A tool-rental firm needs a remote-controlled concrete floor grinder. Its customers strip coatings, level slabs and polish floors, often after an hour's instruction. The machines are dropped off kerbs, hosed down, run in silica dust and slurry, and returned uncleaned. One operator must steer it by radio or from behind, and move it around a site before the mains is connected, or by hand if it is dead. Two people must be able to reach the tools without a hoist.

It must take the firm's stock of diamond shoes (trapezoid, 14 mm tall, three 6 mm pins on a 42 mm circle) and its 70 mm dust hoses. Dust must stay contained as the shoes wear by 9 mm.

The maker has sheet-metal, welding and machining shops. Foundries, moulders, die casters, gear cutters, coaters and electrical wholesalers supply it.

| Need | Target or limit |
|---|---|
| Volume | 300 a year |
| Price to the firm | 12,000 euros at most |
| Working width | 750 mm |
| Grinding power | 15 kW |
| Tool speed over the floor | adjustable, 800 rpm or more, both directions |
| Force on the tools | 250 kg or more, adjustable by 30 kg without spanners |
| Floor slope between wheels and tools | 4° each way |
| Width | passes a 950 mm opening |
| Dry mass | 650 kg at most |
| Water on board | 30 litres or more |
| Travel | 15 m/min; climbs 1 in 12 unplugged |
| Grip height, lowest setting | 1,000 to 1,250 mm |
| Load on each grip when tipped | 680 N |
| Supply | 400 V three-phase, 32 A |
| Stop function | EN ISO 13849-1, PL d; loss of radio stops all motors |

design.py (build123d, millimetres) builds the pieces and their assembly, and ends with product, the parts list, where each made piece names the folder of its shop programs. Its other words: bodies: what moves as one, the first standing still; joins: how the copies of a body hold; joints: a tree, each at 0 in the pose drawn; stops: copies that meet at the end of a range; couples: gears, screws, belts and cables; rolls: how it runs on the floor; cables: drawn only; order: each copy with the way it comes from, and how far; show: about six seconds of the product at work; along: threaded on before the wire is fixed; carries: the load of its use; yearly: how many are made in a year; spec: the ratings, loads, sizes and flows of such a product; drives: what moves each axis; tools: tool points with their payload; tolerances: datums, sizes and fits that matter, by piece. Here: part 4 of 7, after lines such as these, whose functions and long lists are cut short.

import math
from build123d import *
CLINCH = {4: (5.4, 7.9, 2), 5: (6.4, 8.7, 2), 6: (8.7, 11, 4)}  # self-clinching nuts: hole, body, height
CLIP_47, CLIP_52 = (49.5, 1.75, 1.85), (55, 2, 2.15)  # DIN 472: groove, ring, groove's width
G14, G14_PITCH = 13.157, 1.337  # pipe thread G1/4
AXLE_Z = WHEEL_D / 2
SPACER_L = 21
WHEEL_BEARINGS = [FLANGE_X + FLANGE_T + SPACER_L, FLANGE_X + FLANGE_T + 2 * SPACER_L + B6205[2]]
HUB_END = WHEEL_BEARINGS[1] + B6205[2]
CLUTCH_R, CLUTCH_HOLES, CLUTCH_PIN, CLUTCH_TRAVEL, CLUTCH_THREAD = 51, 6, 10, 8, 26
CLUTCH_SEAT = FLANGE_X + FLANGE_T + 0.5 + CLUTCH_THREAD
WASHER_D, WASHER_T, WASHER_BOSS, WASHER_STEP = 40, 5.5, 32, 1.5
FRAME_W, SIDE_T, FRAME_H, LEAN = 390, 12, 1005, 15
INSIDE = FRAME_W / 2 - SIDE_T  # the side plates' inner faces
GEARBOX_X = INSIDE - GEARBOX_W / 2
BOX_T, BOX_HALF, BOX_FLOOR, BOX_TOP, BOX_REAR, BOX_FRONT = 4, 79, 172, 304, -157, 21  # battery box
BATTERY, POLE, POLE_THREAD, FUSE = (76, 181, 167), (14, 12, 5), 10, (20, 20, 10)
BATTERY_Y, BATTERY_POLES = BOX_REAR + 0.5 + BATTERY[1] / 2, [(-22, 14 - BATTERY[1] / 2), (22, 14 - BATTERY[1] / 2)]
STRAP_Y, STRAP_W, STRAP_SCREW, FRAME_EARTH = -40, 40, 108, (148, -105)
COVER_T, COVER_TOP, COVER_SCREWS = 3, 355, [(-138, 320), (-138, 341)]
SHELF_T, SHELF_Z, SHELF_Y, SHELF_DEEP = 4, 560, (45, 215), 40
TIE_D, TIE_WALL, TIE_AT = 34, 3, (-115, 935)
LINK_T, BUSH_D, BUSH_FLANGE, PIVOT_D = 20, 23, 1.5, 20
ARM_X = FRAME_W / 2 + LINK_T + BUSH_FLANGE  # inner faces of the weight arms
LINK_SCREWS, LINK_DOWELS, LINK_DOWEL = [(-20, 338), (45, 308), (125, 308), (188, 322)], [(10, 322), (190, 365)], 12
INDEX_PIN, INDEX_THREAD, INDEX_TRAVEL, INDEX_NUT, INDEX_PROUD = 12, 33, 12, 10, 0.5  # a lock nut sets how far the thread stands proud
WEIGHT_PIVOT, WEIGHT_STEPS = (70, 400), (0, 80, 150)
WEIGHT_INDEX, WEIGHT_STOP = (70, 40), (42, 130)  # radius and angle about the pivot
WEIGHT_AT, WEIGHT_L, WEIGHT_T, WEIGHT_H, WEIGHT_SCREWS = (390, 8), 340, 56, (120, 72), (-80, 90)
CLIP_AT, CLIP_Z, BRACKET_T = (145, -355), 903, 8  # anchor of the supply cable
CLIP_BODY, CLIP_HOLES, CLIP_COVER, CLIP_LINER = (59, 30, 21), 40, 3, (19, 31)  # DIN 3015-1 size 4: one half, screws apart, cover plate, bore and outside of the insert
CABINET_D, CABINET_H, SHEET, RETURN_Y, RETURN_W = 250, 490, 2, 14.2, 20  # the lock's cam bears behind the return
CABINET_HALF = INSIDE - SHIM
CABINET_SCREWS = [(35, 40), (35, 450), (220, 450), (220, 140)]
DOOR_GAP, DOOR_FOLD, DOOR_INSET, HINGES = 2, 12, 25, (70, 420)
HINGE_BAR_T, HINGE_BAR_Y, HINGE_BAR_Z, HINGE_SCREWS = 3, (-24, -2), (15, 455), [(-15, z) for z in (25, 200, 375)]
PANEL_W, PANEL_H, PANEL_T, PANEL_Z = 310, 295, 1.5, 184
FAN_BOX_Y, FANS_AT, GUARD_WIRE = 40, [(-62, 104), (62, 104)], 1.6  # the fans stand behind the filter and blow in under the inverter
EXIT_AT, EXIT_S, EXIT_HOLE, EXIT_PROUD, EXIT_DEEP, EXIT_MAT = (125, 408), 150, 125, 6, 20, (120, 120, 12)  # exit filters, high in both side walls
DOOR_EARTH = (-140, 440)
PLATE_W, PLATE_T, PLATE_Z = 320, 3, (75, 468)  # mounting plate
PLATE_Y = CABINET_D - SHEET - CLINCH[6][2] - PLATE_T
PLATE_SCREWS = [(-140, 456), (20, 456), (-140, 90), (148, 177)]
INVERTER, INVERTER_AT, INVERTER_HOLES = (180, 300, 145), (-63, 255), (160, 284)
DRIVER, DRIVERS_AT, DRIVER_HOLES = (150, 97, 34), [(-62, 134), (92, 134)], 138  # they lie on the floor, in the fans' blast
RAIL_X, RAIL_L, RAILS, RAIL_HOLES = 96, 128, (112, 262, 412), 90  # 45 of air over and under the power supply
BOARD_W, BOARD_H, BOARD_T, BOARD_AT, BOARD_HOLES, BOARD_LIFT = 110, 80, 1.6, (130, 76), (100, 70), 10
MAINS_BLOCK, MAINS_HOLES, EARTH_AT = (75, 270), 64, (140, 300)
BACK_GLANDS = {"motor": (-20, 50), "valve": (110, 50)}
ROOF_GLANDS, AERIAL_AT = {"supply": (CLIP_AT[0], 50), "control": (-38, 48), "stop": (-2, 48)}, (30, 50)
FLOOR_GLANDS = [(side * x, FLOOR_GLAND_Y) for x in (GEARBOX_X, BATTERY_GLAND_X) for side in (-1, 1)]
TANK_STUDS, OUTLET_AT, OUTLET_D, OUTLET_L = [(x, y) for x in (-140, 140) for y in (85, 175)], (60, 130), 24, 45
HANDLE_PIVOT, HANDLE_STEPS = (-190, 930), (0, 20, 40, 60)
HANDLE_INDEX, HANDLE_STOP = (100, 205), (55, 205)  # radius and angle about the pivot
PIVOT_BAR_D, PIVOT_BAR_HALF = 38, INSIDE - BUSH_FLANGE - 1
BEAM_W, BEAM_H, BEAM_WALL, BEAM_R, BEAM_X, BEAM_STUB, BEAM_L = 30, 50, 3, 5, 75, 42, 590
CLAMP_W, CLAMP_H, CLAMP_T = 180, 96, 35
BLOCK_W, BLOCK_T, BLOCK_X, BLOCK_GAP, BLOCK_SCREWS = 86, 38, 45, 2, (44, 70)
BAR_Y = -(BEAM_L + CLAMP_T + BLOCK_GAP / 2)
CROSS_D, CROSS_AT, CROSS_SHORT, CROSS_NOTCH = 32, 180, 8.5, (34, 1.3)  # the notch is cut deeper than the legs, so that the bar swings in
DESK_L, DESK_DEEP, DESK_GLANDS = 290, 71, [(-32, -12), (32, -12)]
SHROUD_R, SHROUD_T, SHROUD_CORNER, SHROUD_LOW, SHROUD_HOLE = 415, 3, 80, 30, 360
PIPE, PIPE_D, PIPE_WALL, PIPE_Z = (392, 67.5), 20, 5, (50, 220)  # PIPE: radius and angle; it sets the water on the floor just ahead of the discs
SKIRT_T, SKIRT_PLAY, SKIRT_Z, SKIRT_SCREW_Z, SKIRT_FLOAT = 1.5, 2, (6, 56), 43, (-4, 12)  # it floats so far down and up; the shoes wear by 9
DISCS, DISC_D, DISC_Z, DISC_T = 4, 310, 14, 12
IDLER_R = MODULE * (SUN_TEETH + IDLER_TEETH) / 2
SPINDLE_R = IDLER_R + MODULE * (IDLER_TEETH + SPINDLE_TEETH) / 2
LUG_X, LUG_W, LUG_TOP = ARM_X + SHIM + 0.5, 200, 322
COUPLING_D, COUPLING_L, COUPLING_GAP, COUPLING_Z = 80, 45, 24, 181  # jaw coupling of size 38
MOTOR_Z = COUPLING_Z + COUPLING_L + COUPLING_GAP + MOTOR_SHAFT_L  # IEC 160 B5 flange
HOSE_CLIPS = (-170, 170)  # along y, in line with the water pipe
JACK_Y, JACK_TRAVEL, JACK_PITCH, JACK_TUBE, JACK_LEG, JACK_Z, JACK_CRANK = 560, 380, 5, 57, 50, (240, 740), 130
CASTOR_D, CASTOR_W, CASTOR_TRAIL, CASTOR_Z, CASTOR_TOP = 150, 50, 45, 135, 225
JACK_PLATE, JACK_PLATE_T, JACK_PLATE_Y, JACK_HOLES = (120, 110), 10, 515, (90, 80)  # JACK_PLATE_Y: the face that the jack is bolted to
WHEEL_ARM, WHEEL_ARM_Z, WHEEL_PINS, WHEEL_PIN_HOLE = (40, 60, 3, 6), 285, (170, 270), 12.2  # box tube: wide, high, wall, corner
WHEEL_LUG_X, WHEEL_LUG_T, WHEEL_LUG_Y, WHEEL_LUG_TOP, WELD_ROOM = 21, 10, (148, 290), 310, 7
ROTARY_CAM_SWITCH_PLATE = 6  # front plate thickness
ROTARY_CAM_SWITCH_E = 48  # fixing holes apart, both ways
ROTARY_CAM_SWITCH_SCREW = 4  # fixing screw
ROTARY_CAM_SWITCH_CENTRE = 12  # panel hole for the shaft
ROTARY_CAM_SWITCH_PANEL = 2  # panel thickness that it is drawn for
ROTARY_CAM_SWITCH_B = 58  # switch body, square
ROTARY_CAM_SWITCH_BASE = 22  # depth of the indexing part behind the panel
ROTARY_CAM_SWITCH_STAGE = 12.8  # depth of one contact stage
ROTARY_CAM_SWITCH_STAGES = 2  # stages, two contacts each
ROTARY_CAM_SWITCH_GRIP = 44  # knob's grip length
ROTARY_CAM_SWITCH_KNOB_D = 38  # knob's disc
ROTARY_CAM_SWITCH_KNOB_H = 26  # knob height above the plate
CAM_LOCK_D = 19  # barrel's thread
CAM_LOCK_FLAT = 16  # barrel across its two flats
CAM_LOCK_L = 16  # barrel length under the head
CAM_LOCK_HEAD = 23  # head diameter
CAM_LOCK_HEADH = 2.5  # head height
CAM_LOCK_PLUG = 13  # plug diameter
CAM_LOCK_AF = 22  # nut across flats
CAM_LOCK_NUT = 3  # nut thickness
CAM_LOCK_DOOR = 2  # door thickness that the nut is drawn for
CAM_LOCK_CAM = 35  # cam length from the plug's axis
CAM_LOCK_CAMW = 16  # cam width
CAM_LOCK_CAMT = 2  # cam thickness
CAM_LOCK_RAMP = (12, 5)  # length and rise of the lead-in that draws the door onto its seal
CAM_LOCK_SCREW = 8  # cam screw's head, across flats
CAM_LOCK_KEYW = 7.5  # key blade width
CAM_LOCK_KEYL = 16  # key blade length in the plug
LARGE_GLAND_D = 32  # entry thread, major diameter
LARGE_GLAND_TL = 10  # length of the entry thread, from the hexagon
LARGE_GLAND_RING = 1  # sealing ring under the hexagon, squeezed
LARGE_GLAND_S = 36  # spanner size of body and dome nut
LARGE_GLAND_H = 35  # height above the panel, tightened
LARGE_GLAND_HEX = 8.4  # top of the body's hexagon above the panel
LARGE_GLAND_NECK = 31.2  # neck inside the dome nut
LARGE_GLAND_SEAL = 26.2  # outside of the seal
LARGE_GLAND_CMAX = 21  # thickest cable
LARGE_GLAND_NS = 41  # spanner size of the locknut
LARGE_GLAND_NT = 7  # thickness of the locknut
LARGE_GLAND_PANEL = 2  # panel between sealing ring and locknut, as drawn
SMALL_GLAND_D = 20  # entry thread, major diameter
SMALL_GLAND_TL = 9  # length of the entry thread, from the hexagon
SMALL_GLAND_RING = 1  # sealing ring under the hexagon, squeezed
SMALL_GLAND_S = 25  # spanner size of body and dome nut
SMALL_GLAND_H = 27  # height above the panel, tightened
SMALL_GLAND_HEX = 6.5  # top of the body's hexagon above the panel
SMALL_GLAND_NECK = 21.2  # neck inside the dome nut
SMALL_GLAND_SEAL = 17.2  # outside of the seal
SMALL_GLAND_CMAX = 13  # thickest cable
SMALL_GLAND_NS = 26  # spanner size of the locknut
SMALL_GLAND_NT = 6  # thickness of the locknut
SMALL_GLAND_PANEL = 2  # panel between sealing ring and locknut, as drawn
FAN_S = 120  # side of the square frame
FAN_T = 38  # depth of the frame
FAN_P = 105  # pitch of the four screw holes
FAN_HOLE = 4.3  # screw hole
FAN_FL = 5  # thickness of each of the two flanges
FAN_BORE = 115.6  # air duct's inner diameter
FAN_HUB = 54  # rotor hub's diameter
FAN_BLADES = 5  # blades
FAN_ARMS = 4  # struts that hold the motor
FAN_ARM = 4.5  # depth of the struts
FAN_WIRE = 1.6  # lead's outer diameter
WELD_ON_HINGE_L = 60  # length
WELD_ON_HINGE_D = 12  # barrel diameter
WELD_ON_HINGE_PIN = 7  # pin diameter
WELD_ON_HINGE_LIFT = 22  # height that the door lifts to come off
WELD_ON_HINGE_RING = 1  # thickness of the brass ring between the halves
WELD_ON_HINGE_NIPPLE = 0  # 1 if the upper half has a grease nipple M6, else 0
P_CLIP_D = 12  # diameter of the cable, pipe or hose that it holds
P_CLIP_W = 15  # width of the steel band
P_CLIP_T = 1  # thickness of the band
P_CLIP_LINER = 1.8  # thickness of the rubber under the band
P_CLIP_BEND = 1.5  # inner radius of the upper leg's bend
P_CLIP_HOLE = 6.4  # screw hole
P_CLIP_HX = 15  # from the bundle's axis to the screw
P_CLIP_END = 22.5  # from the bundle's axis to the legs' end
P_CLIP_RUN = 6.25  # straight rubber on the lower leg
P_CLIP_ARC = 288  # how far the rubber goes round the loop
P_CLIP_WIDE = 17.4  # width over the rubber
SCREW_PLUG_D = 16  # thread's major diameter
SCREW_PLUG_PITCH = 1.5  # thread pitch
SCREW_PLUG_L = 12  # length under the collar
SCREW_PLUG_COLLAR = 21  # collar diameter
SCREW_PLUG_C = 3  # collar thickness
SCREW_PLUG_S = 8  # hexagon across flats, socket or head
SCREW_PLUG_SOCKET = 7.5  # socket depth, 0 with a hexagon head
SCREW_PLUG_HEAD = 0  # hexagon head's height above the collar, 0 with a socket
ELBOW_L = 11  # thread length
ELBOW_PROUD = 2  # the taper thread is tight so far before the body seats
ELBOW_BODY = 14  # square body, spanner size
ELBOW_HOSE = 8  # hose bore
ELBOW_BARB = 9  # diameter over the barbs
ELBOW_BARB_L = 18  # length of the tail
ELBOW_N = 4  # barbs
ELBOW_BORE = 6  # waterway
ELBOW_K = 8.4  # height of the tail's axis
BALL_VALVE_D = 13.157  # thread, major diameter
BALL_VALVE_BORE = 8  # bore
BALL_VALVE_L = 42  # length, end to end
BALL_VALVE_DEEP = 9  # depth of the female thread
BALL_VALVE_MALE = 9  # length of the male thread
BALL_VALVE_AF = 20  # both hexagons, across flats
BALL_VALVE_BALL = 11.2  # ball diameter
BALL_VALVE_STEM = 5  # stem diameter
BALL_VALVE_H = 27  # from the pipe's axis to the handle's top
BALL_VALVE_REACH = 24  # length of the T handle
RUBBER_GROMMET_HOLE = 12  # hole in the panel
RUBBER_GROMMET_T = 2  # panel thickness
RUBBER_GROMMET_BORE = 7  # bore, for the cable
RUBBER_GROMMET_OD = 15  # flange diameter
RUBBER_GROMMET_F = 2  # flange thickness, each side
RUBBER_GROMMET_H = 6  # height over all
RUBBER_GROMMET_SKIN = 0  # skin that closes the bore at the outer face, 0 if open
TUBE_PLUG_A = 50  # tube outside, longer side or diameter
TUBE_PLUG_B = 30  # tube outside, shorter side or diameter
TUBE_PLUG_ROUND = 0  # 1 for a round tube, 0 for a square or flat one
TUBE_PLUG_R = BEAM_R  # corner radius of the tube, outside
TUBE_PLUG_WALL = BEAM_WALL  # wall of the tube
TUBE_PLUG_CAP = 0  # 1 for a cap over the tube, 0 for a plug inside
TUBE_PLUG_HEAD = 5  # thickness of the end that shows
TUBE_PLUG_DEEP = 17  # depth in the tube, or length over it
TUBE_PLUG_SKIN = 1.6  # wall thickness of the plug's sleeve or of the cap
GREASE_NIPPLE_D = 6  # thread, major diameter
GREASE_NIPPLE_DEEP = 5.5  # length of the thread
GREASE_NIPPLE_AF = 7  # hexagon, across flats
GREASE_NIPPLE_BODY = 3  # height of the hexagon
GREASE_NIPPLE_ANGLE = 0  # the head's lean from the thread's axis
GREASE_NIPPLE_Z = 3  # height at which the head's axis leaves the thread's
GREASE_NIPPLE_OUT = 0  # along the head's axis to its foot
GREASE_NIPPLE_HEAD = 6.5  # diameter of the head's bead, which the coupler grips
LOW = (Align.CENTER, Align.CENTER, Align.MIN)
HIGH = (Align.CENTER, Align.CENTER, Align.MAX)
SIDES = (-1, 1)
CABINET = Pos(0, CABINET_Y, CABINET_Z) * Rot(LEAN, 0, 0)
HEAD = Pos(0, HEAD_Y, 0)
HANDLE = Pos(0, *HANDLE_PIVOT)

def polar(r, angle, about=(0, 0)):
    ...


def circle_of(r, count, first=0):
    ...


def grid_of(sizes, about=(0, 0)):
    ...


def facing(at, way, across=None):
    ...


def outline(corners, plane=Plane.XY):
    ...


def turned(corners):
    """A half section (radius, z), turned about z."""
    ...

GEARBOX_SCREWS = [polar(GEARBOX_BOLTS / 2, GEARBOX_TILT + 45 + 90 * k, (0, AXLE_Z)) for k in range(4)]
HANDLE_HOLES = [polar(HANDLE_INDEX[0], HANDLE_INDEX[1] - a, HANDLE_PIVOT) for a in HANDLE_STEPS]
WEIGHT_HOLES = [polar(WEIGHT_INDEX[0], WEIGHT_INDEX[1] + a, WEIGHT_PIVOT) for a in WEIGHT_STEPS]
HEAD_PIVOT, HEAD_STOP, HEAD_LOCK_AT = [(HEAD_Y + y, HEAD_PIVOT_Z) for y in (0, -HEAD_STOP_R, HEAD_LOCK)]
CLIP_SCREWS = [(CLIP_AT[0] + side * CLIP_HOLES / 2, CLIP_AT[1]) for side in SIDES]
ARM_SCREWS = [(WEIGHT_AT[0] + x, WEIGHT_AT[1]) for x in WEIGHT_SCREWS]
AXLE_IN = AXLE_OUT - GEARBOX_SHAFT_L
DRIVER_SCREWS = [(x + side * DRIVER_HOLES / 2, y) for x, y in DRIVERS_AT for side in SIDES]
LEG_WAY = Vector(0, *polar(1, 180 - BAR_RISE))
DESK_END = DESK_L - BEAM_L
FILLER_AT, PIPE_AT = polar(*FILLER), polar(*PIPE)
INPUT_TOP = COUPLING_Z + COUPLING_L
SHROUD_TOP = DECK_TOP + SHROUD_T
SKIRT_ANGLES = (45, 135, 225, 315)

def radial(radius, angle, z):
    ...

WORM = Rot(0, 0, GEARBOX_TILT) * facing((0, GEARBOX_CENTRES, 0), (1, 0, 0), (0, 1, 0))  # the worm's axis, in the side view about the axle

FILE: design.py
def make_rotary_cam_switch_body():
    with BuildPart() as body:
        with Locations((0, 0, -ROTARY_CAM_SWITCH_PANEL - ROTARY_CAM_SWITCH_BASE / 2)):
            Box(ROTARY_CAM_SWITCH_B, ROTARY_CAM_SWITCH_B, ROTARY_CAM_SWITCH_BASE)
        fillet(body.edges().filter_by(Axis.Z), 4)
        for k in range(ROTARY_CAM_SWITCH_STAGES):
            z = -ROTARY_CAM_SWITCH_PANEL - ROTARY_CAM_SWITCH_BASE - k * ROTARY_CAM_SWITCH_STAGE
            with BuildSketch(Plane.XY.offset(z)):
                RectangleRounded(ROTARY_CAM_SWITCH_B - 3, ROTARY_CAM_SWITCH_B - 3, 2)
            extrude(amount=-0.6)
            with BuildSketch(Plane.XY.offset(z - 0.6)):
                RectangleRounded(ROTARY_CAM_SWITCH_B, ROTARY_CAM_SWITCH_B - 3, 2)
            extrude(amount=0.6 - ROTARY_CAM_SWITCH_STAGE)
            with Locations(*[(x * ROTARY_CAM_SWITCH_B / 2, y * ROTARY_CAM_SWITCH_B / 4, z - ROTARY_CAM_SWITCH_STAGE / 2) for x in (-1, 1) for y in (-1, 1)]):
                Box(9, 0.2 * ROTARY_CAM_SWITCH_B, ROTARY_CAM_SWITCH_STAGE - 2.6, mode=Mode.SUBTRACT)  # room for the wires
            with Locations(*[Location((x * (ROTARY_CAM_SWITCH_B / 2 - 3), y * ROTARY_CAM_SWITCH_B / 4, z - ROTARY_CAM_SWITCH_STAGE / 2), (0, 90, 0)) for x in (-1, 1) for y in (-1, 1)]):
                Cylinder(ROTARY_CAM_SWITCH_STAGE / 2 - 1.8, 3.2)  # terminal screws
        with BuildSketch(Plane.XY.offset(-ROTARY_CAM_SWITCH_PANEL - ROTARY_CAM_SWITCH_BASE - ROTARY_CAM_SWITCH_STAGES * ROTARY_CAM_SWITCH_STAGE)):
            RectangleRounded(ROTARY_CAM_SWITCH_B - 6, ROTARY_CAM_SWITCH_B - 6, 3)
        extrude(amount=-2)
        with Locations((0, 0, -ROTARY_CAM_SWITCH_PANEL)):
            Cylinder(ROTARY_CAM_SWITCH_CENTRE / 2 - 2, 2 * ROTARY_CAM_SWITCH_PLATE + 1, mode=Mode.SUBTRACT)  # the shaft's socket
            with GridLocations(ROTARY_CAM_SWITCH_E, ROTARY_CAM_SWITCH_E, 2, 2):
                Cylinder(ROTARY_CAM_SWITCH_SCREW / 2 + 0.03, 24, mode=Mode.SUBTRACT)  # threads for the fixing screws, 12 deep
    return body.part


def make_rotary_cam_switch_knob():
    with BuildPart() as knob:
        with Locations((0, 0, ROTARY_CAM_SWITCH_PLATE + 1)):
            Cylinder(ROTARY_CAM_SWITCH_KNOB_D / 2, 4.6)
        with BuildSketch(Plane.XY.offset(ROTARY_CAM_SWITCH_PLATE + 3)):
            SlotOverall(ROTARY_CAM_SWITCH_GRIP, 0.27 * ROTARY_CAM_SWITCH_KNOB_D, rotation=90)
        extrude(amount=ROTARY_CAM_SWITCH_KNOB_H - 3, taper=3)
        fillet(knob.edges().group_by(Axis.Z)[-1], 1)
        with Locations((0, 0.3 * ROTARY_CAM_SWITCH_GRIP, ROTARY_CAM_SWITCH_PLATE + ROTARY_CAM_SWITCH_KNOB_H)):
            Box(1.2, 0.3 * ROTARY_CAM_SWITCH_GRIP, 0.8, mode=Mode.SUBTRACT)  # pointer line
        with Locations((0, 0, -ROTARY_CAM_SWITCH_PANEL / 2)):
            Cylinder(ROTARY_CAM_SWITCH_CENTRE / 2 - 2.1, 2 * ROTARY_CAM_SWITCH_PLATE + ROTARY_CAM_SWITCH_PANEL)  # shaft into the switch
    return knob.part


def make_cam_lock_barrel():
    with BuildPart() as barrel:
        Cylinder(CAM_LOCK_D / 2, CAM_LOCK_L, align=(Align.CENTER, Align.CENTER, Align.MAX))
        Box(CAM_LOCK_D, CAM_LOCK_FLAT, 2 * CAM_LOCK_L, mode=Mode.INTERSECT)
        Cylinder(CAM_LOCK_HEAD / 2, CAM_LOCK_HEADH, align=(Align.CENTER, Align.CENTER, Align.MIN))
        chamfer(barrel.edges().group_by(Axis.Z)[-1], 0.4 * CAM_LOCK_HEADH)
        Cylinder(CAM_LOCK_PLUG / 2 + 0.05, 3 * CAM_LOCK_L, mode=Mode.SUBTRACT)
    return barrel.part


def make_cam_lock_plug():
    with BuildPart() as plug:
        with Locations((0, 0, CAM_LOCK_HEADH)):
            Cylinder(CAM_LOCK_PLUG / 2, CAM_LOCK_HEADH + CAM_LOCK_L + 0.2, align=(Align.CENTER, Align.CENTER, Align.MAX))
            Box(2.3, CAM_LOCK_KEYW + 0.3, 2 * CAM_LOCK_KEYL + 1, mode=Mode.SUBTRACT)  # keyway
    return plug.part


def make_cam_lock_cam():
    root = -CAM_LOCK_L - 0.2  # the cam's near side
    with BuildPart() as cam:
        with BuildSketch(Plane.XY.offset(root - CAM_LOCK_CAMT)):
            Circle(CAM_LOCK_CAMW / 2)
            Rectangle(CAM_LOCK_CAM, CAM_LOCK_CAMW, align=(Align.MIN, Align.CENTER))
        extrude(amount=CAM_LOCK_CAMT)
        edge, (run, rise) = -CAM_LOCK_CAMW / 2, CAM_LOCK_RAMP
        ramp = [(edge, root), (edge - run, root - rise), (edge - run, root - rise - CAM_LOCK_CAMT), (edge, root - CAM_LOCK_CAMT)]
        extrude(outline(ramp, Plane.YZ.offset(CAM_LOCK_CAM)), CAM_LOCK_CAMW, dir=(-1, 0, 0))
        with BuildSketch(Plane.XY.offset(root - 5.5)):
            RegularPolygon(CAM_LOCK_SCREW / 2, 6, major_radius=False)
        extrude(amount=5.5 - CAM_LOCK_CAMT)  # the cam's screw
    return cam.part


def make_cam_lock_nut():
    with BuildPart() as nut:
        with BuildSketch(Plane.XY.offset(-CAM_LOCK_DOOR - CAM_LOCK_NUT)):
            RegularPolygon(CAM_LOCK_AF / 2, 6, major_radius=False)
            Circle(CAM_LOCK_D / 2 + 0.05, mode=Mode.SUBTRACT)
        extrude(amount=CAM_LOCK_NUT)
    return nut.part


def large_gland_helper(s, z, h):
    with BuildPart() as hexagon:
        with Locations((0, 0, z)):
            Cylinder(0.578 * s, h, align=(Align.CENTER, Align.CENTER, Align.MIN))
        chamfer(hexagon.faces().sort_by(Axis.Z)[-1].edges(), 0.05 * s)
        with BuildSketch(Plane.XY.offset(z)):
            RegularPolygon(s / 2, 6, major_radius=False)
        extrude(amount=h, mode=Mode.INTERSECT)
    return hexagon.part


def make_large_gland_body():
    r, top, end = LARGE_GLAND_D / 2, 0.66 * LARGE_GLAND_H, LARGE_GLAND_RING - LARGE_GLAND_TL
    with BuildPart() as body:
        add(large_gland_helper(LARGE_GLAND_S, LARGE_GLAND_RING, LARGE_GLAND_HEX - LARGE_GLAND_RING))
        with BuildSketch(Plane.XZ):  # entry thread below, neck for the dome nut above
            Polygon((0, end), (r - 0.7, end), (r, end + 0.7), (r, LARGE_GLAND_RING + 0.5), (LARGE_GLAND_NECK / 2, LARGE_GLAND_RING + 0.5), (LARGE_GLAND_NECK / 2, top), (0, top), align=None)
        revolve(axis=Axis.Z)
        with BuildSketch(Plane.XZ):  # cable bore, and the pocket of the seal
            Polygon((0, -LARGE_GLAND_TL - 1), (LARGE_GLAND_CMAX / 2 + 0.4, -LARGE_GLAND_TL - 1), (LARGE_GLAND_CMAX / 2 + 0.4, LARGE_GLAND_HEX), (LARGE_GLAND_SEAL / 2, LARGE_GLAND_HEX), (LARGE_GLAND_SEAL / 2, top + 1), (0, top + 1), align=None)
        revolve(axis=Axis.Z, mode=Mode.SUBTRACT)
    return body.part


def make_large_gland_seal():
    with BuildPart() as seal:
        with BuildSketch(Plane.XZ):
            Polygon((LARGE_GLAND_CMAX / 2, LARGE_GLAND_HEX), (LARGE_GLAND_SEAL / 2 - 0.05, LARGE_GLAND_HEX), (LARGE_GLAND_SEAL / 2 - 0.05, 0.7 * LARGE_GLAND_H), (LARGE_GLAND_CMAX / 2 + 0.6, 0.93 * LARGE_GLAND_H), (LARGE_GLAND_CMAX / 2, 0.93 * LARGE_GLAND_H), align=None)
        revolve(axis=Axis.Z)
        with BuildSketch():  # the sealing ring under the hexagon
            Circle(LARGE_GLAND_S / 2)
            Circle(LARGE_GLAND_D / 2 + 0.1, mode=Mode.SUBTRACT)
        extrude(amount=LARGE_GLAND_RING)
    return seal.part


def make_large_gland_dome_nut():
    low, mouth = LARGE_GLAND_HEX + 1, LARGE_GLAND_CMAX / 2 + 0.7
    with BuildPart() as nut:
        add(large_gland_helper(LARGE_GLAND_S, low, 0.64 * LARGE_GLAND_H - low))
        with BuildSketch(Plane.XZ):  # the rounded dome
            with BuildLine():
                Polyline((0, low), (0.48 * LARGE_GLAND_S, low), (0.48 * LARGE_GLAND_S, 0.7 * LARGE_GLAND_H))
                RadiusArc((0.48 * LARGE_GLAND_S, 0.7 * LARGE_GLAND_H), (mouth + 0.5, LARGE_GLAND_H), -0.42 * LARGE_GLAND_S)
                Polyline((mouth + 0.5, LARGE_GLAND_H), (0, LARGE_GLAND_H), (0, low))
            make_face()
        revolve(axis=Axis.Z)
        with BuildSketch(Plane.XZ):  # thread, then the cone that squeezes the seal
            Polygon((0, low - 1), (LARGE_GLAND_NECK / 2 + 0.05, low - 1), (LARGE_GLAND_NECK / 2 + 0.05, 0.67 * LARGE_GLAND_H), (LARGE_GLAND_SEAL / 2, 0.7 * LARGE_GLAND_H + 0.1), (mouth, 0.93 * LARGE_GLAND_H), (mouth, LARGE_GLAND_H + 1), (0, LARGE_GLAND_H + 1), align=None)
        revolve(axis=Axis.Z, mode=Mode.SUBTRACT)
    return nut.part


def make_large_gland_locknut():
    with BuildPart() as nut:
        add(large_gland_helper(LARGE_GLAND_NS, LARGE_GLAND_PANEL, LARGE_GLAND_NT), rotation=(180, 0, 0))
        Cylinder(LARGE_GLAND_D / 2 + 0.05, 4 * LARGE_GLAND_H, mode=Mode.SUBTRACT)
    return nut.part


def small_gland_helper(s, z, h):
    with BuildPart() as hexagon:
        with Locations((0, 0, z)):
            Cylinder(0.578 * s, h, align=(Align.CENTER, Align.CENTER, Align.MIN))
        chamfer(hexagon.faces().sort_by(Axis.Z)[-1].edges(), 0.05 * s)
        with BuildSketch(Plane.XY.offset(z)):
            RegularPolygon(s / 2, 6, major_radius=False)
        extrude(amount=h, mode=Mode.INTERSECT)
    return hexagon.part


def make_small_gland_body():
    r, top, end = SMALL_GLAND_D / 2, 0.66 * SMALL_GLAND_H, SMALL_GLAND_RING - SMALL_GLAND_TL
    with BuildPart() as body:
        add(small_gland_helper(SMALL_GLAND_S, SMALL_GLAND_RING, SMALL_GLAND_HEX - SMALL_GLAND_RING))
        with BuildSketch(Plane.XZ):  # entry thread below, neck for the dome nut above
            Polygon((0, end), (r - 0.7, end), (r, end + 0.7), (r, SMALL_GLAND_RING + 0.5), (SMALL_GLAND_NECK / 2, SMALL_GLAND_RING + 0.5), (SMALL_GLAND_NECK / 2, top), (0, top), align=None)
        revolve(axis=Axis.Z)
        with BuildSketch(Plane.XZ):  # cable bore, and the pocket of the seal
            Polygon((0, -SMALL_GLAND_TL - 1), (SMALL_GLAND_CMAX / 2 + 0.4, -SMALL_GLAND_TL - 1), (SMALL_GLAND_CMAX / 2 + 0.4, SMALL_GLAND_HEX), (SMALL_GLAND_SEAL / 2, SMALL_GLAND_HEX), (SMALL_GLAND_SEAL / 2, top + 1), (0, top + 1), align=None)
        revolve(axis=Axis.Z, mode=Mode.SUBTRACT)
    return body.part


def make_small_gland_seal():
    with BuildPart() as seal:
        with BuildSketch(Plane.XZ):
            Polygon((SMALL_GLAND_CMAX / 2, SMALL_GLAND_HEX), (SMALL_GLAND_SEAL / 2 - 0.05, SMALL_GLAND_HEX), (SMALL_GLAND_SEAL / 2 - 0.05, 0.7 * SMALL_GLAND_H), (SMALL_GLAND_CMAX / 2 + 0.6, 0.93 * SMALL_GLAND_H), (SMALL_GLAND_CMAX / 2, 0.93 * SMALL_GLAND_H), align=None)
        revolve(axis=Axis.Z)
        with BuildSketch():  # the sealing ring under the hexagon
            Circle(SMALL_GLAND_S / 2)
            Circle(SMALL_GLAND_D / 2 + 0.1, mode=Mode.SUBTRACT)
        extrude(amount=SMALL_GLAND_RING)
    return seal.part


def make_small_gland_dome_nut():
    low, mouth = SMALL_GLAND_HEX + 1, SMALL_GLAND_CMAX / 2 + 0.7
    with BuildPart() as nut:
        add(small_gland_helper(SMALL_GLAND_S, low, 0.64 * SMALL_GLAND_H - low))
        with BuildSketch(Plane.XZ):  # the rounded dome
            with BuildLine():
                Polyline((0, low), (0.48 * SMALL_GLAND_S, low), (0.48 * SMALL_GLAND_S, 0.7 * SMALL_GLAND_H))
                RadiusArc((0.48 * SMALL_GLAND_S, 0.7 * SMALL_GLAND_H), (mouth + 0.5, SMALL_GLAND_H), -0.42 * SMALL_GLAND_S)
                Polyline((mouth + 0.5, SMALL_GLAND_H), (0, SMALL_GLAND_H), (0, low))
            make_face()
        revolve(axis=Axis.Z)
        with BuildSketch(Plane.XZ):  # thread, then the cone that squeezes the seal
            Polygon((0, low - 1), (SMALL_GLAND_NECK / 2 + 0.05, low - 1), (SMALL_GLAND_NECK / 2 + 0.05, 0.67 * SMALL_GLAND_H), (SMALL_GLAND_SEAL / 2, 0.7 * SMALL_GLAND_H + 0.1), (mouth, 0.93 * SMALL_GLAND_H), (mouth, SMALL_GLAND_H + 1), (0, SMALL_GLAND_H + 1), align=None)
        revolve(axis=Axis.Z, mode=Mode.SUBTRACT)
    return nut.part


def make_small_gland_locknut():
    with BuildPart() as nut:
        add(small_gland_helper(SMALL_GLAND_NS, SMALL_GLAND_PANEL, SMALL_GLAND_NT), rotation=(180, 0, 0))
        Cylinder(SMALL_GLAND_D / 2 + 0.05, 4 * SMALL_GLAND_H, mode=Mode.SUBTRACT)
    return nut.part


def make_fan_frame():
    with BuildPart() as frame:
        with BuildSketch(Plane.XY, Plane.XY.offset(FAN_T - FAN_FL)):
            RectangleRounded(FAN_S, FAN_S, (FAN_S - FAN_P) * 0.42)
        extrude(amount=FAN_FL)
        with Locations((0, 0, FAN_T / 2)):
            Cylinder(FAN_S / 2 - 0.2, FAN_T)
            Cylinder(FAN_BORE / 2, FAN_T, mode=Mode.SUBTRACT)
        with Locations((0, 0, FAN_ARM / 2)):
            Cylinder(FAN_HUB / 2, FAN_ARM)  # motor's base, with the circuit board inside
        reach = (FAN_BORE + 1 - FAN_HUB) / 2 + 1
        for k in range(FAN_ARMS):
            with Locations(Location((0, 0, 0), (0, 0, 360 / FAN_ARMS * k - 90)) * Location((FAN_HUB / 2 - 1 + reach / 2, 0, FAN_ARM / 2))):
                Box(reach, 2 * FAN_WIRE + 1.4, FAN_ARM)
        with Locations(*[(x, y, FAN_T / 2) for x in (-FAN_P / 2, FAN_P / 2) for y in (-FAN_P / 2, FAN_P / 2)]):
            Cylinder(FAN_HOLE / 2, FAN_T, mode=Mode.SUBTRACT)
        with Locations((0, -FAN_HUB / 2 + 1 - FAN_S / 2, FAN_WIRE / 2)):
            Box(2 * FAN_WIRE + 0.1, FAN_S, FAN_WIRE + 0.1, mode=Mode.SUBTRACT)  # the leads' channel, out through the flange
    return frame.part


def make_fan_rotor():
    low, high = FAN_ARM + 0.4, FAN_T - 0.5
    tall, tip = high - low - 0.8, FAN_BORE / 2 - 0.012 * FAN_S - 0.1
    with BuildPart() as blade:
        for r, lean in ((FAN_HUB / 2 - 0.6, 48), (tip + 2, 28)):
            c, s = math.cos(math.radians(lean)), math.sin(math.radians(lean))
            half = tall / s / 2 * 0.94
            with BuildSketch(Plane((r, 0, (low + high) / 2), (0, c, s), (1, 0, 0))):
                with BuildLine():
                    ThreePointArc((-half, 0), (0, half * 0.14 + 0.5 + FAN_S / 150), (half, 0))
                    ThreePointArc((half, 0), (0, half * 0.14), (-half, 0))
                make_face()
        loft()
        with Locations((0, 0, (low + high) / 2)):
            Cylinder(tip, high - low, mode=Mode.INTERSECT)
    with BuildPart() as rotor:
        with Locations((0, 0, (low + high) / 2)):
            Cylinder(FAN_HUB / 2, high - low)
        fillet(rotor.edges().group_by(Axis.Z)[-1], FAN_HUB * 0.04)
        for k in range(FAN_BLADES):
            add(blade.part.rotate(Axis.Z, 360 / FAN_BLADES * k))
    return rotor.part


def weld_on_hinge_helper(side):
    """Half a barrel with its rounded end; side -1 is the lower half."""
    long = (WELD_ON_HINGE_L - WELD_ON_HINGE_RING) / 2
    with BuildPart() as half:
        with Locations(Location((0, side * (WELD_ON_HINGE_L - long) / 2, WELD_ON_HINGE_D / 2), (90, 0, 0))):
            Cylinder(WELD_ON_HINGE_D / 2, long)
        fillet(half.edges().filter_by(GeomType.CIRCLE).sort_by(lambda e: side * e.center().Y)[-1], WELD_ON_HINGE_D * 0.36)
    return half.part


def make_weld_on_hinge_lower_half():
    with BuildPart() as half:
        add(weld_on_hinge_helper(-1))
        with Locations(Location((0, (WELD_ON_HINGE_LIFT - WELD_ON_HINGE_RING) / 2, WELD_ON_HINGE_D / 2), (90, 0, 0))):
            Cylinder(WELD_ON_HINGE_PIN / 2, WELD_ON_HINGE_LIFT + WELD_ON_HINGE_RING)
        chamfer(half.edges().filter_by(GeomType.CIRCLE).sort_by(Axis.Y)[-1], WELD_ON_HINGE_PIN * 0.15)
    return half.part


def make_weld_on_hinge_upper_half():
    with BuildPart() as half:
        add(weld_on_hinge_helper(1))
        with Locations(Location((0, WELD_ON_HINGE_LIFT / 2, WELD_ON_HINGE_D / 2), (90, 0, 0))):
            Cylinder(WELD_ON_HINGE_PIN / 2 + 0.1, WELD_ON_HINGE_LIFT + 2, mode=Mode.SUBTRACT)
        if WELD_ON_HINGE_NIPPLE:
            with Locations((0, WELD_ON_HINGE_L / 4, WELD_ON_HINGE_D - 0.5)):
                Cylinder(3.8, 3.5, align=(Align.CENTER, Align.CENTER, Align.MIN))
                Cylinder(2.2, 8, align=(Align.CENTER, Align.CENTER, Align.MIN))
                with Locations((0, 0, 7)):
                    Cylinder(3.2, 2.5, align=(Align.CENTER, Align.CENTER, Align.MIN))
                Cylinder(1, 20, mode=Mode.SUBTRACT)  # the grease's way to the pin
    return half.part


def make_weld_on_hinge_ring():
    with BuildPart() as ring:
        with Locations(Location((0, 0, WELD_ON_HINGE_D / 2), (90, 0, 0))):
            Cylinder(WELD_ON_HINGE_D / 2, WELD_ON_HINGE_RING - 0.04)
            Cylinder(WELD_ON_HINGE_PIN / 2 + 0.1, WELD_ON_HINGE_RING, mode=Mode.SUBTRACT)
    return ring.part


def make_p_clip_band():
    r, b = P_CLIP_D / 2 + P_CLIP_LINER + P_CLIP_T / 2, P_CLIP_BEND + P_CLIP_T / 2  # to the middle of the band: the loop, the upper leg's bend
    zl, zu = r + P_CLIP_T / 2, 1.5 * P_CLIP_T + 0.2
    fall = math.asin((zl - zu - b) / (r + b))
    xb = (r + b) * math.cos(fall)
    deg = math.degrees(fall)
    with BuildPart() as band:
        with BuildLine(Plane.XZ) as path:
            Line((P_CLIP_END, P_CLIP_T / 2), (0, P_CLIP_T / 2))
            CenterArc((0, zl), r, -90, -270 - deg)
            CenterArc((xb, zu + b), b, 180 - deg, 90 + deg)
            Line((xb, zu), (P_CLIP_END, zu))
        with BuildSketch(Plane(origin=(P_CLIP_END, 0, P_CLIP_T / 2), x_dir=(0, 1, 0), z_dir=(-1, 0, 0))):
            Rectangle(P_CLIP_W, P_CLIP_T)
        sweep(path=path.line)
        with Locations((P_CLIP_HX, 0)):
            Cylinder(P_CLIP_HOLE / 2, 10, mode=Mode.SUBTRACT)
        fillet(band.edges().filter_by(Axis.Z).group_by(Axis.X)[-1], 0.4 * P_CLIP_W)  # the legs' rounded ends
    return band.part


def make_p_clip_liner():
    r = P_CLIP_D / 2 + P_CLIP_LINER  # the band's inside
    zl = r + P_CLIP_T
    with BuildPart() as liner:
        with BuildSketch(Plane.YZ) as channel:  # a channel that grips the band's edges
            with Locations((0, (P_CLIP_T + P_CLIP_LINER - 0.8) / 2)):
                Rectangle(P_CLIP_WIDE, P_CLIP_T + P_CLIP_LINER + 0.8)
            with Locations((0, P_CLIP_T / 2)):
                Rectangle(P_CLIP_W + 0.1, P_CLIP_T + 0.1, mode=Mode.SUBTRACT)
            with Locations((0, -0.5)):
                Rectangle(P_CLIP_W - 4, 1.2, mode=Mode.SUBTRACT)
        extrude(amount=P_CLIP_RUN)
        revolve(channel.sketch, axis=Axis((0, 0, zl), (0, 1, 0)), revolution_arc=P_CLIP_ARC)
        split(bisect_by=Plane.XY)  # the screw presses the lips flat on the face below
    return liner.part


def make_screw_plug_plug():
    with BuildPart() as plug:
        Cylinder(SCREW_PLUG_D / 2, SCREW_PLUG_L, align=(Align.CENTER, Align.CENTER, Align.MAX))
        chamfer(plug.edges().group_by(Axis.Z)[0], 0.7 * SCREW_PLUG_PITCH)
        with BuildSketch():  # the undercut where the thread runs out
            Circle(SCREW_PLUG_D / 2 + 1)
            Circle(SCREW_PLUG_D / 2 - 0.8 * SCREW_PLUG_PITCH, mode=Mode.SUBTRACT)
        extrude(amount=-1.5 * SCREW_PLUG_PITCH, mode=Mode.SUBTRACT)
        Cylinder(SCREW_PLUG_COLLAR / 2, SCREW_PLUG_C, align=(Align.CENTER, Align.CENTER, Align.MIN))
        chamfer(plug.edges().group_by(Axis.Z)[-1], 0.5)
        if SCREW_PLUG_HEAD:
            with BuildPart(mode=Mode.PRIVATE) as head:
                with BuildSketch(Plane.XY.offset(SCREW_PLUG_C)):
                    RegularPolygon(SCREW_PLUG_S / 2, 6, major_radius=False)
                extrude(amount=SCREW_PLUG_HEAD)
                with Locations((0, 0, SCREW_PLUG_C)):  # the corners are turned off at 30 degrees
                    Cone(SCREW_PLUG_S * 0.475 + 1.732 * SCREW_PLUG_HEAD, SCREW_PLUG_S * 0.475, SCREW_PLUG_HEAD, align=(Align.CENTER, Align.CENTER, Align.MIN), mode=Mode.INTERSECT)
            add(head.part)
        if SCREW_PLUG_SOCKET:
            with BuildSketch(Plane.XY.offset(SCREW_PLUG_C)):
                RegularPolygon(SCREW_PLUG_S / 2, 6, major_radius=False)
            extrude(amount=-SCREW_PLUG_SOCKET, mode=Mode.SUBTRACT)
    return plug.part


def make_hose_elbow():
    neck = 0.2 * ELBOW_BARB_L  # a plain neck, then the barbs
    pitch = (ELBOW_BARB_L - neck) / ELBOW_N
    with BuildPart() as elbow:
        Box(ELBOW_BODY, ELBOW_BODY, 1.1 * ELBOW_BODY, align=LOW)
        fillet(elbow.faces().sort_by(Axis.X)[0].edges().sort_by(Axis.Z)[-1], 0.45 * ELBOW_BODY)  # the bend's back
        chamfer(elbow.edges().filter_by(Axis.Z), 0.1 * ELBOW_BODY)
        add(turned([(0, -ELBOW_L), (G14 / 2, -ELBOW_L, -0.8), (G14 / 2, 0), (0, 0)]))
        with Locations(facing((ELBOW_BODY / 2, 0, ELBOW_K), (1, 0, 0))):
            Cylinder(ELBOW_HOSE / 2, neck, align=LOW)
            with Locations(*[(0, 0, neck + k * pitch) for k in range(ELBOW_N)]):
                Cone(ELBOW_BARB / 2, ELBOW_HOSE / 2 - 0.1, pitch, align=LOW)
        with Locations((0, 0, ELBOW_K + ELBOW_BORE / 2 + 0.5)):  # the waterway
            Cylinder(ELBOW_BORE / 2 + 0.5, 2 * ELBOW_BODY, align=HIGH, mode=Mode.SUBTRACT)
        with Locations(facing((0, 0, ELBOW_K), (1, 0, 0))):
            Cylinder(ELBOW_BORE / 2, ELBOW_BODY + ELBOW_BARB_L, align=LOW, mode=Mode.SUBTRACT)
    return elbow.part


def make_ball_valve_body():
    with BuildPart() as body:
        with BuildSketch(Plane.YZ.offset(BALL_VALVE_MALE - BALL_VALVE_L / 2)):
            Circle(BALL_VALVE_AF / 2 - 0.5)
        extrude(amount=BALL_VALVE_L - BALL_VALVE_MALE - 1)
        with BuildSketch(Plane.YZ.offset(BALL_VALVE_L / 2)):
            RegularPolygon(BALL_VALVE_AF / 2, 6, major_radius=False)
        extrude(amount=-BALL_VALVE_DEEP - 2)
        with BuildSketch(Plane.YZ.offset(BALL_VALVE_MALE - BALL_VALVE_L / 2)):  # a second hexagon, to screw the male end in
            RegularPolygon(BALL_VALVE_AF / 2, 6, major_radius=False)
        extrude(amount=5)
        with BuildSketch(Plane.YZ.offset(-BALL_VALVE_L / 2)):
            Circle(BALL_VALVE_D / 2)
        extrude(amount=BALL_VALVE_MALE + 1)
        chamfer(body.edges().group_by(Axis.X)[0], 0.06 * BALL_VALVE_D)
        Cylinder(BALL_VALVE_STEM / 2 + 2.5, 0.62 * BALL_VALVE_H, align=(Align.CENTER, Align.CENTER, Align.MIN))  # the stem's neck
        with Locations(Rotation(0, 90, 0)):
            Cylinder(BALL_VALVE_BORE / 2, BALL_VALVE_L, mode=Mode.SUBTRACT)
        with Locations(Location(((BALL_VALVE_L - BALL_VALVE_DEEP) / 2, 0, 0), (0, 90, 0))):
            Cylinder(BALL_VALVE_D / 2, BALL_VALVE_DEEP, mode=Mode.SUBTRACT)
        Sphere(BALL_VALVE_BALL / 2 + 0.15, mode=Mode.SUBTRACT)
        Cylinder(BALL_VALVE_STEM / 2 + 0.1, BALL_VALVE_H, align=(Align.CENTER, Align.CENTER, Align.MIN), mode=Mode.SUBTRACT)
    return body.part


def make_ball_valve_handle():
    low = 0.62 * BALL_VALVE_H + 0.3
    with BuildPart() as handle:
        Sphere(BALL_VALVE_BALL / 2)
        Cylinder(BALL_VALVE_STEM / 2, low + 1, align=(Align.CENTER, Align.CENTER, Align.MIN))
        with Locations(Rotation(0, 90, 0)):
            Cylinder(BALL_VALVE_BORE / 2, BALL_VALVE_L, mode=Mode.SUBTRACT)
        with BuildSketch(Plane.XY.offset(low)):
            Circle(BALL_VALVE_STEM / 2 + 2.5)
            SlotOverall(BALL_VALVE_REACH, 5.5)
        extrude(amount=BALL_VALVE_H - low)
        fillet(handle.faces().sort_by(Axis.Z)[-1].edges(), 0.8)
        with Locations((0, 0, BALL_VALVE_H)):  # the screw that holds it on the stem
            Cylinder(2.2, 2.4, mode=Mode.SUBTRACT)
            with Locations((0, 0, -0.7)):
                Cylinder(2, 1.2)
                Box(2.6, 0.6, 1.4, mode=Mode.SUBTRACT)
    return handle.part


def make_rubber_grommet_grommet():
    with BuildPart() as grommet:
        with Locations((0, 0, RUBBER_GROMMET_F / 2), (0, 0, -RUBBER_GROMMET_T - RUBBER_GROMMET_F / 2)):
            Cylinder(RUBBER_GROMMET_OD / 2, RUBBER_GROMMET_F)
        fillet(grommet.edges(), 0.4 * RUBBER_GROMMET_F)
        with Locations((0, 0, -RUBBER_GROMMET_T / 2)):
            Cylinder(RUBBER_GROMMET_HOLE / 2, RUBBER_GROMMET_T)  # the groove that the panel sits in
        with Locations((0, 0, RUBBER_GROMMET_F - RUBBER_GROMMET_SKIN)):
            Cylinder(RUBBER_GROMMET_BORE / 2, RUBBER_GROMMET_H - RUBBER_GROMMET_SKIN, align=(Align.CENTER, Align.CENTER, Align.MAX), mode=Mode.SUBTRACT)
        rims = grommet.edges().filter_by(GeomType.CIRCLE).filter_by(lambda e: abs(e.radius - RUBBER_GROMMET_BORE / 2) < 0.01).sort_by(Axis.Z)
        fillet(rims[:1] if RUBBER_GROMMET_SKIN else rims, 0.2 * RUBBER_GROMMET_F)
    return grommet.part

def tube_plug_helper(inset, z, height):
    """A slice of the tube's outline, set in by inset."""
    with BuildPart() as slice:
        with BuildSketch(Plane.XY.offset(z)):
            if TUBE_PLUG_ROUND:
                Circle(TUBE_PLUG_A / 2 - inset)
            else:
                RectangleRounded(TUBE_PLUG_A - 2 * inset, TUBE_PLUG_B - 2 * inset, max(TUBE_PLUG_R - inset, 0.5))
        extrude(amount=height)
    return slice.part


def make_tube_plug_plug():
    with BuildPart() as plug:
        if TUBE_PLUG_CAP:  # a soft sleeve, closed at the end
            add(tube_plug_helper(-TUBE_PLUG_SKIN, -TUBE_PLUG_DEEP, TUBE_PLUG_DEEP + TUBE_PLUG_HEAD))
            fillet(plug.faces().sort_by(Axis.Z)[-1].edges(), TUBE_PLUG_SKIN * 0.8)
            add(tube_plug_helper(0, -TUBE_PLUG_DEEP, TUBE_PLUG_DEEP), mode=Mode.SUBTRACT)
        else:
            add(tube_plug_helper(0, 0, TUBE_PLUG_HEAD))
            fillet(plug.faces().sort_by(Axis.Z)[-1].edges(), TUBE_PLUG_HEAD * 0.4)
            sleeve = TUBE_PLUG_WALL + 1.2  # the ribs fill the room between sleeve and tube
            add(tube_plug_helper(sleeve, -TUBE_PLUG_DEEP, TUBE_PLUG_DEEP))
            for k in range(4):
                add(tube_plug_helper(TUBE_PLUG_WALL, -TUBE_PLUG_DEEP * (k + 1) / 4.6, 0.9))
            add(tube_plug_helper(sleeve + TUBE_PLUG_SKIN, -TUBE_PLUG_DEEP, TUBE_PLUG_DEEP), mode=Mode.SUBTRACT)
    return plug.part


def make_grease_nipple_nipple():
    lean = math.radians(GREASE_NIPPLE_ANGLE)
    along = (math.sin(lean), 0, math.cos(lean))
    with BuildPart() as nipple:
        Cylinder(GREASE_NIPPLE_D / 2, GREASE_NIPPLE_DEEP, align=(Align.CENTER, Align.CENTER, Align.MAX))
        chamfer(nipple.edges().group_by(Axis.Z)[0], 0.6)
        with BuildSketch():
            RegularPolygon(GREASE_NIPPLE_AF / 2, 6, major_radius=False, rotation=30)  # a flat faces +x
        extrude(amount=GREASE_NIPPLE_BODY)
        with BuildSketch(Plane(origin=(0, 0, GREASE_NIPPLE_Z), x_dir=(along[2], 0, -along[0]), z_dir=(0, -1, 0))):  # half the head
            f = GREASE_NIPPLE_OUT
            Polygon((0, 0), (3, 0), (3, f), (2.45, f + 1.4), (2.45, f + 2.8), (GREASE_NIPPLE_HEAD / 2, f + 3.8), (GREASE_NIPPLE_HEAD / 2, f + 4.9), (1.6, f + 7.5), (0, f + 7.5), align=None)
        revolve(axis=Axis((0, 0, GREASE_NIPPLE_Z), along))
        with Locations(Plane(origin=(0, 0, GREASE_NIPPLE_Z), x_dir=(along[2], 0, -along[0]), z_dir=along).offset(GREASE_NIPPLE_OUT + 7.5)):
            Cylinder(1, 1, mode=Mode.SUBTRACT)
            with Locations((0, 0, -0.9)):
                Sphere(0.9)  # the ball that closes it
        with Locations((0, 0, -GREASE_NIPPLE_DEEP)):
            Cylinder(1.25, GREASE_NIPPLE_DEEP + GREASE_NIPPLE_Z, align=(Align.CENTER, Align.CENTER, Align.MIN), mode=Mode.SUBTRACT)
    return nipple.part


# ---------------------------------------------------------------- where the copies lie; left before right
UP, DOWN, RIGHT, LEFT, AHEAD, BACK = (0, 0, 1), (0, 0, -1), (1, 0, 0), (-1, 0, 0), (0, 1, 0), (0, -1, 0)
HERE, FLIP = Location(), Rot(180, 0, 0)
OUTSIDE = FRAME_W / 2


def side_view(x):
    return facing((x, 0, 0), RIGHT, AHEAD)


def both_plates(inner, t):
    return [side_view(-inner - t), side_view(inner)]


def outward(x, places, sides=SIDES):
    return [facing((side * x, *p), (side, 0, 0), AHEAD) for side in sides for p in places]


def inward(x, places, sides=SIDES):
    return [facing((side * x, *p), (-side, 0, 0), AHEAD) for side in sides for p in places]


def above(z, places=((0, 0),)):
    return [Pos(*p, z) for p in places]


def below(z, places=((0, 0),)):
    return [Pos(*p, z) * FLIP for p in places]


def on(frames, places):
    return [frame * place for frame in ([frames] if isinstance(frames, Location) else frames) for place in places]


WHEELS, GEARBOXES = outward(0, [(0, AXLE_Z)]), [side_view(side * GEARBOX_X) * Pos(0, AXLE_Z) for side in SIDES]
CLUTCHES = on(WHEELS, above(CLUTCH_SEAT, circle_of(CLUTCH_R, 2, 90)))
# Plungers and stop screws stand in 20 mm plates; z = 0 is the face toward the holes that they enter.
INDEX_SEATS = [*on(outward(ARM_X, WEIGHT_HOLES[:1]), [Rot(0, 0, 90)]), *inward(PIVOT_BAR_HALF, HANDLE_HOLES[:1], [-1])]
STOP_SEATS = [*outward(ARM_X, [polar(*WEIGHT_STOP, WEIGHT_PIVOT)]), *inward(PIVOT_BAR_HALF, [polar(*HANDLE_STOP, HANDLE_PIVOT)], [-1]), *outward(LUG_X, [HEAD_STOP])]
PLUNGERS = on(INDEX_SEATS, above(INDEX_THREAD - INDEX_PROUD))
CLAMP, BAR, DESK = HANDLE * facing((0, -BEAM_L, 0), BACK, RIGHT), HANDLE * Pos(0, BAR_Y, 0), HANDLE * Pos(0, 0, BEAM_H / 2 + SHEET)
CROSSBAR = BAR * facing(LEG_WAY * CROSS_AT, RIGHT, LEG_WAY)
CLAMP_TOP, BLOCKS = CLAMP_T + BLOCK_T + BLOCK_GAP, [(side * BLOCK_X, 0) for side in SIDES]
DOOR, PLATE, ROOF = CABINET * facing((0, 0, 0), BACK, RIGHT), CABINET * facing((0, PLATE_Y, 0), BACK, RIGHT), CABINET * Pos(0, 0, CABINET_H)
PANEL = DOOR * Pos(0, PANEL_Z)
DOOR_HINGES = on(DOOR, above(0, [(HINGE_BAR_T + WELD_ON_HINGE_D / 2 - INSIDE, z) for z in HINGES]))
DOOR_SWING = round(90 + 2 * math.degrees(math.atan(WELD_ON_HINGE_D / (-2 * HINGE_BAR_Y[0] - WELD_ON_HINGE_D))), 1)  # it opens against the hinge bar
BOARD = CABINET * inward(CABINET_HALF - BOARD_LIFT, [BOARD_AT], [-1])[0]
BLOCK, BLOCK_LIFT = CABINET * inward(CABINET_HALF, [MAINS_BLOCK], [1])[0], 8
BLOCK_HOLES = [(side * MAINS_HOLES / 2, 0) for side in SIDES]
EARTHS = [(CABINET * inward(CABINET_HALF, [EARTH_AT], [1])[0], SHEET), (DOOR * Pos(*DOOR_EARTH) * FLIP, SHEET), (Pos(*FRAME_EARTH, BOX_TOP - BOX_T), BOX_T)]  # each with its sheet, bare round the stud
FANS, EXITS = on(DOOR, [Pos(*p, -FAN_BOX_Y - FAN_T) * Rot(0, 0, 180) for p in FANS_AT]), on(CABINET, [facing((side * CABINET_HALF, *EXIT_AT), (side, 0, 0), (0, side, 0)) for side in SIDES])
BATTERIES_AT = [(side * (BATTERY[0] + 0.5) / 2, BATTERY_Y) for side in SIDES]
POLES = [(x + u, y + v, BOX_FLOOR + BATTERY[2] + POLE[2]) for x, y in BATTERIES_AT for u, v in BATTERY_POLES]  # from minus to plus
LARGE_GLANDS = [ROOF * Pos(*ROOF_GLANDS["supply"]), CABINET * facing((BACK_GLANDS["motor"][0], CABINET_D, BACK_GLANDS["motor"][1]), AHEAD, RIGHT)]
SMALL_GLANDS = [*on(CABINET, below(0, FLOOR_GLANDS)), ROOF * Pos(*ROOF_GLANDS["control"]), ROOF * Pos(*ROOF_GLANDS["stop"]),
                CABINET * facing((BACK_GLANDS["valve"][0], CABINET_D, BACK_GLANDS["valve"][1]), AHEAD, RIGHT), *[HANDLE * facing((x, DESK_END + SHEET, z), AHEAD, RIGHT) for x, z in DESK_GLANDS]]
GLANDS, CABINET_GLANDS = len(SMALL_GLANDS), len(SMALL_GLANDS) - len(DESK_GLANDS)
RAIL_UNITS = {"Breaker": (54, 82, 72, 22), "Contactor": (45, 78, 88, 14), "Power supply": (60, 125, 118, 6), "Safety relay": (22.5, 99, 114, 20), "Radio receiver": (22.5, 99, 114, 20),
              "Minus block": (27, 66, 48, 8), "Plus block": (27, 66, 48, 8), "Traction relay": (36, 84, 68, 20)}  # wide, high, deep, step
END_STOP, SUPPLY_AIR = (8, 50, 36, 8), 5
RAIL_ROWS = [("Minus block", "Plus block", "Traction relay"), ("Power supply", "Safety relay", "Radio receiver"), ("Breaker", "Contactor")]


def rail_row(names):
    """Where each unit's middle lies along its rail, from the left end stop to the right one."""
    x, middles = RAIL_X - RAIL_L / 2, []
    for name in (None, *names, None):
        wide = RAIL_UNITS.get(name, END_STOP)[0]
        middles.append(x + wide / 2)
        x += wide + SUPPLY_AIR * (name == "Power supply")
    return middles


RAIL_AT = {name: (x, z) for names, z in zip(RAIL_ROWS, RAILS) for name, x in zip(names, rail_row(names)[1:])}
END_STOPS = [(rail_row(names)[end], z) for names, z in zip(RAIL_ROWS, RAILS) for end in (0, -1)]
CLIP = Pos(*CLIP_AT, CLIP_Z + CLIP_BODY[2])
TAP = facing((*OUTLET_AT, SHELF_Z - OUTLET_L + BALL_VALVE_MALE - BALL_VALVE_L / 2), AHEAD, DOWN)
WATER_VALVE = facing((*OUTLET_AT, SHELF_Z - OUTLET_L + BALL_VALVE_MALE - BALL_VALVE_L), DOWN, RIGHT)
ARMS = [HEAD * Rot(0, 0, 360 / DISCS * k) for k in range(DISCS)]
IDLER_AXES, DISC_AXES = on(ARMS, [Pos(IDLER_R, 0)]), on(ARMS, [Pos(SPINDLE_R, 0)])
MOTOR, SPIDER, SEAL_RING = HEAD * Pos(0, 0, MOTOR_Z), HEAD * Pos(0, 0, INPUT_TOP + COUPLING_GAP / 2), 1.5
HOSE_CLIP_AT = on(HEAD, above(SHROUD_TOP, [(PIPE_AT[0], y) for y in HOSE_CLIPS]))
NOZZLE = HEAD * Pos(*PIPE_AT, PIPE_Z[1] + ELBOW_PROUD) * Rot(0, 0, -90)
LOCK_SEATS = inward(OUTSIDE + LINK_T, [HEAD_LOCK_AT])
HEAD_LOCKS = on(LOCK_SEATS, above(INDEX_THREAD - INDEX_PROUD))
JACK, JACK_FACE = HEAD * Pos(0, JACK_Y), HEAD * facing((0, JACK_PLATE_Y, WHEEL_ARM_Z), BACK, RIGHT)
WHEEL_PIN_AT = on(HEAD, outward(WHEEL_LUG_X + WHEEL_LUG_T, [(y, WHEEL_ARM_Z) for y in WHEEL_PINS], [1]))
CASTOR_AXLE = JACK * facing((0, -CASTOR_TRAIL, CASTOR_Z), RIGHT, AHEAD)
SKIRT_BOLTS = on(HEAD, [radial(SHROUD_R, a, SKIRT_SCREW_Z) for a in SKIRT_ANGLES])

PLACES = {
    # frame
    "Side plate": both_plates(INSIDE, SIDE_T),
    "Battery box": [HERE],
    "Tank shelf": above(SHELF_Z),
    "Tie tube": inward(INSIDE, [TIE_AT], [-1]),
    "Cable bracket": above(CLIP_Z - BRACKET_T),
    "Head link": both_plates(OUTSIDE, LINK_T),
    "Link dowel": outward(INSIDE, LINK_DOWELS),
    "Link washer": outward(OUTSIDE + LINK_T, LINK_SCREWS),
    "Link screw": outward(OUTSIDE + LINK_T + 2.5, LINK_SCREWS),
    "Battery": above(BOX_FLOOR, BATTERIES_AT),
    "Battery fuse": [Pos(*POLES[3])],
    "Fuse screw": [Pos(*POLES[3]) * Pos(0, 0, FUSE[2])],
    "Pole screw": [Pos(*p) for p in POLES[:3]],
    "Battery strap": [Pos(0, STRAP_Y)],
    "Strap nut": below(BOX_TOP - BOX_T, [(side * STRAP_SCREW, STRAP_Y) for side in SIDES]),
    "Strap screw": above(BOX_TOP + SHEET, [(side * STRAP_SCREW, STRAP_Y) for side in SIDES]),
    "Rear cover": [HERE],
    "Cover nut": inward(CABINET_HALF - COVER_T, COVER_SCREWS),
    "Cover shim": outward(CABINET_HALF, COVER_SCREWS),
    "Cover screw": outward(OUTSIDE, COVER_SCREWS),
    "Cable clip": [CLIP * FLIP, CLIP],
    "Clip liner": [CLIP * facing((0, -CLIP_BODY[1] / 2, 0), AHEAD)],
    "Clip cover": [CLIP * Pos(0, 0, CLIP_BODY[2])],
    "Clip screw": above(CLIP_Z + 2 * CLIP_BODY[2] + CLIP_COVER, CLIP_SCREWS),
    # wheel drives
    "Left gearbox": [GEARBOXES[0]],
    "Right gearbox": [GEARBOXES[1]],
    "Worm wheel": WHEELS,
    "Worm and rotor": on(GEARBOXES, [WORM]),
    "Wheel motor": on(GEARBOXES, [WORM]),
    "Wheel brake": on(GEARBOXES, [WORM]),
    "Gearbox screw": outward(OUTSIDE, GEARBOX_SCREWS),
    "Axle": WHEELS,
    "Axle key": WHEELS,
    "Flange key": WHEELS,
    "Drive flange": WHEELS,
    "Inner spacer": on(WHEELS, [Pos(0, 0, x - SPACER_L) for x in WHEEL_BEARINGS]),
    "Outer spacer": on(WHEELS, above(WHEEL_BEARINGS[1] - SPACER_L)),
    "Wheel bearing inner ring": on(WHEELS, [Pos(0, 0, x) for x in WHEEL_BEARINGS]),
    "Wheel bearing outer ring": on(WHEELS, [Pos(0, 0, x) for x in WHEEL_BEARINGS]),
    "Wheel circlip": on(WHEELS, above(WHEEL_BEARINGS[0] - CLIP_52[1])),
    "Rim": WHEELS,
    "Tyre": WHEELS,
    "Axle washer": on(WHEELS, below(AXLE_IN) + below(HUB_END + WASHER_T)),
    "Axle screw": on(WHEELS, below(AXLE_IN - WASHER_T) + above(HUB_END + WASHER_T)),
    "Clutch plunger": CLUTCHES,
    "Clutch pin": CLUTCHES,
    # swing weights
    "Weight arm": on(both_plates(ARM_X, LINK_T), [Pos(*WEIGHT_PIVOT)]),
    "Weight": outward(ARM_X + LINK_T, [(WEIGHT_PIVOT[0] + WEIGHT_AT[0], WEIGHT_PIVOT[1] + WEIGHT_AT[1])]),
    "Weight screw": inward(ARM_X, [(WEIGHT_PIVOT[0] + y, WEIGHT_PIVOT[1] + z) for y, z in ARM_SCREWS]),
    "Arm bush": inward(ARM_X, [WEIGHT_PIVOT]),
    "Arm pivot": outward(OUTSIDE + LINK_T, [WEIGHT_PIVOT]),
    "Arm shim": outward(ARM_X + LINK_T, [WEIGHT_PIVOT]),
    "Arm stop": on(STOP_SEATS[:2], above(-INDEX_PROUD)),
    "Arm stop nut": on(STOP_SEATS[:2], above(LINK_T)),
    "Weight plunger": PLUNGERS[:2],
    "Weight index pin": PLUNGERS[:2],
    "Weight plunger nut": on(INDEX_SEATS[:2], above(LINK_T)),
    # cabinet
    "Cabinet shell": [CABINET],
    "Cabinet roof": [ROOF],
    "Cabinet floor": [CABINET],
    "Cabinet nut": on(CABINET, inward(CABINET_HALF - SHEET, CABINET_SCREWS)),
    "Cabinet shim": on(CABINET, outward(CABINET_HALF, CABINET_SCREWS)),
    "Cabinet screw": on(CABINET, outward(OUTSIDE, CABINET_SCREWS)),
    "Plate nut": on(PLATE, above(-PLATE_T - CLINCH[6][2], PLATE_SCREWS)),
    "Mounting plate": [PLATE],
    "Plate screw": on(PLATE, above(0, PLATE_SCREWS)),
    "Inverter": [PLATE * Pos(*INVERTER_AT)],
    "Inverter nut": on(PLATE, below(-PLATE_T, grid_of(INVERTER_HOLES, INVERTER_AT))),
    "Inverter screw": on(PLATE, above(3, grid_of(INVERTER_HOLES, INVERTER_AT))),
    "Wheel driver": on(CABINET, above(SHEET, DRIVERS_AT)),
    "Driver nut": on(CABINET, below(0, DRIVER_SCREWS)),
    "Driver screw": on(CABINET, above(SHEET + 3, DRIVER_SCREWS)),
    "Rail": on(PLATE, above(0, [(RAIL_X, z) for z in RAILS])),
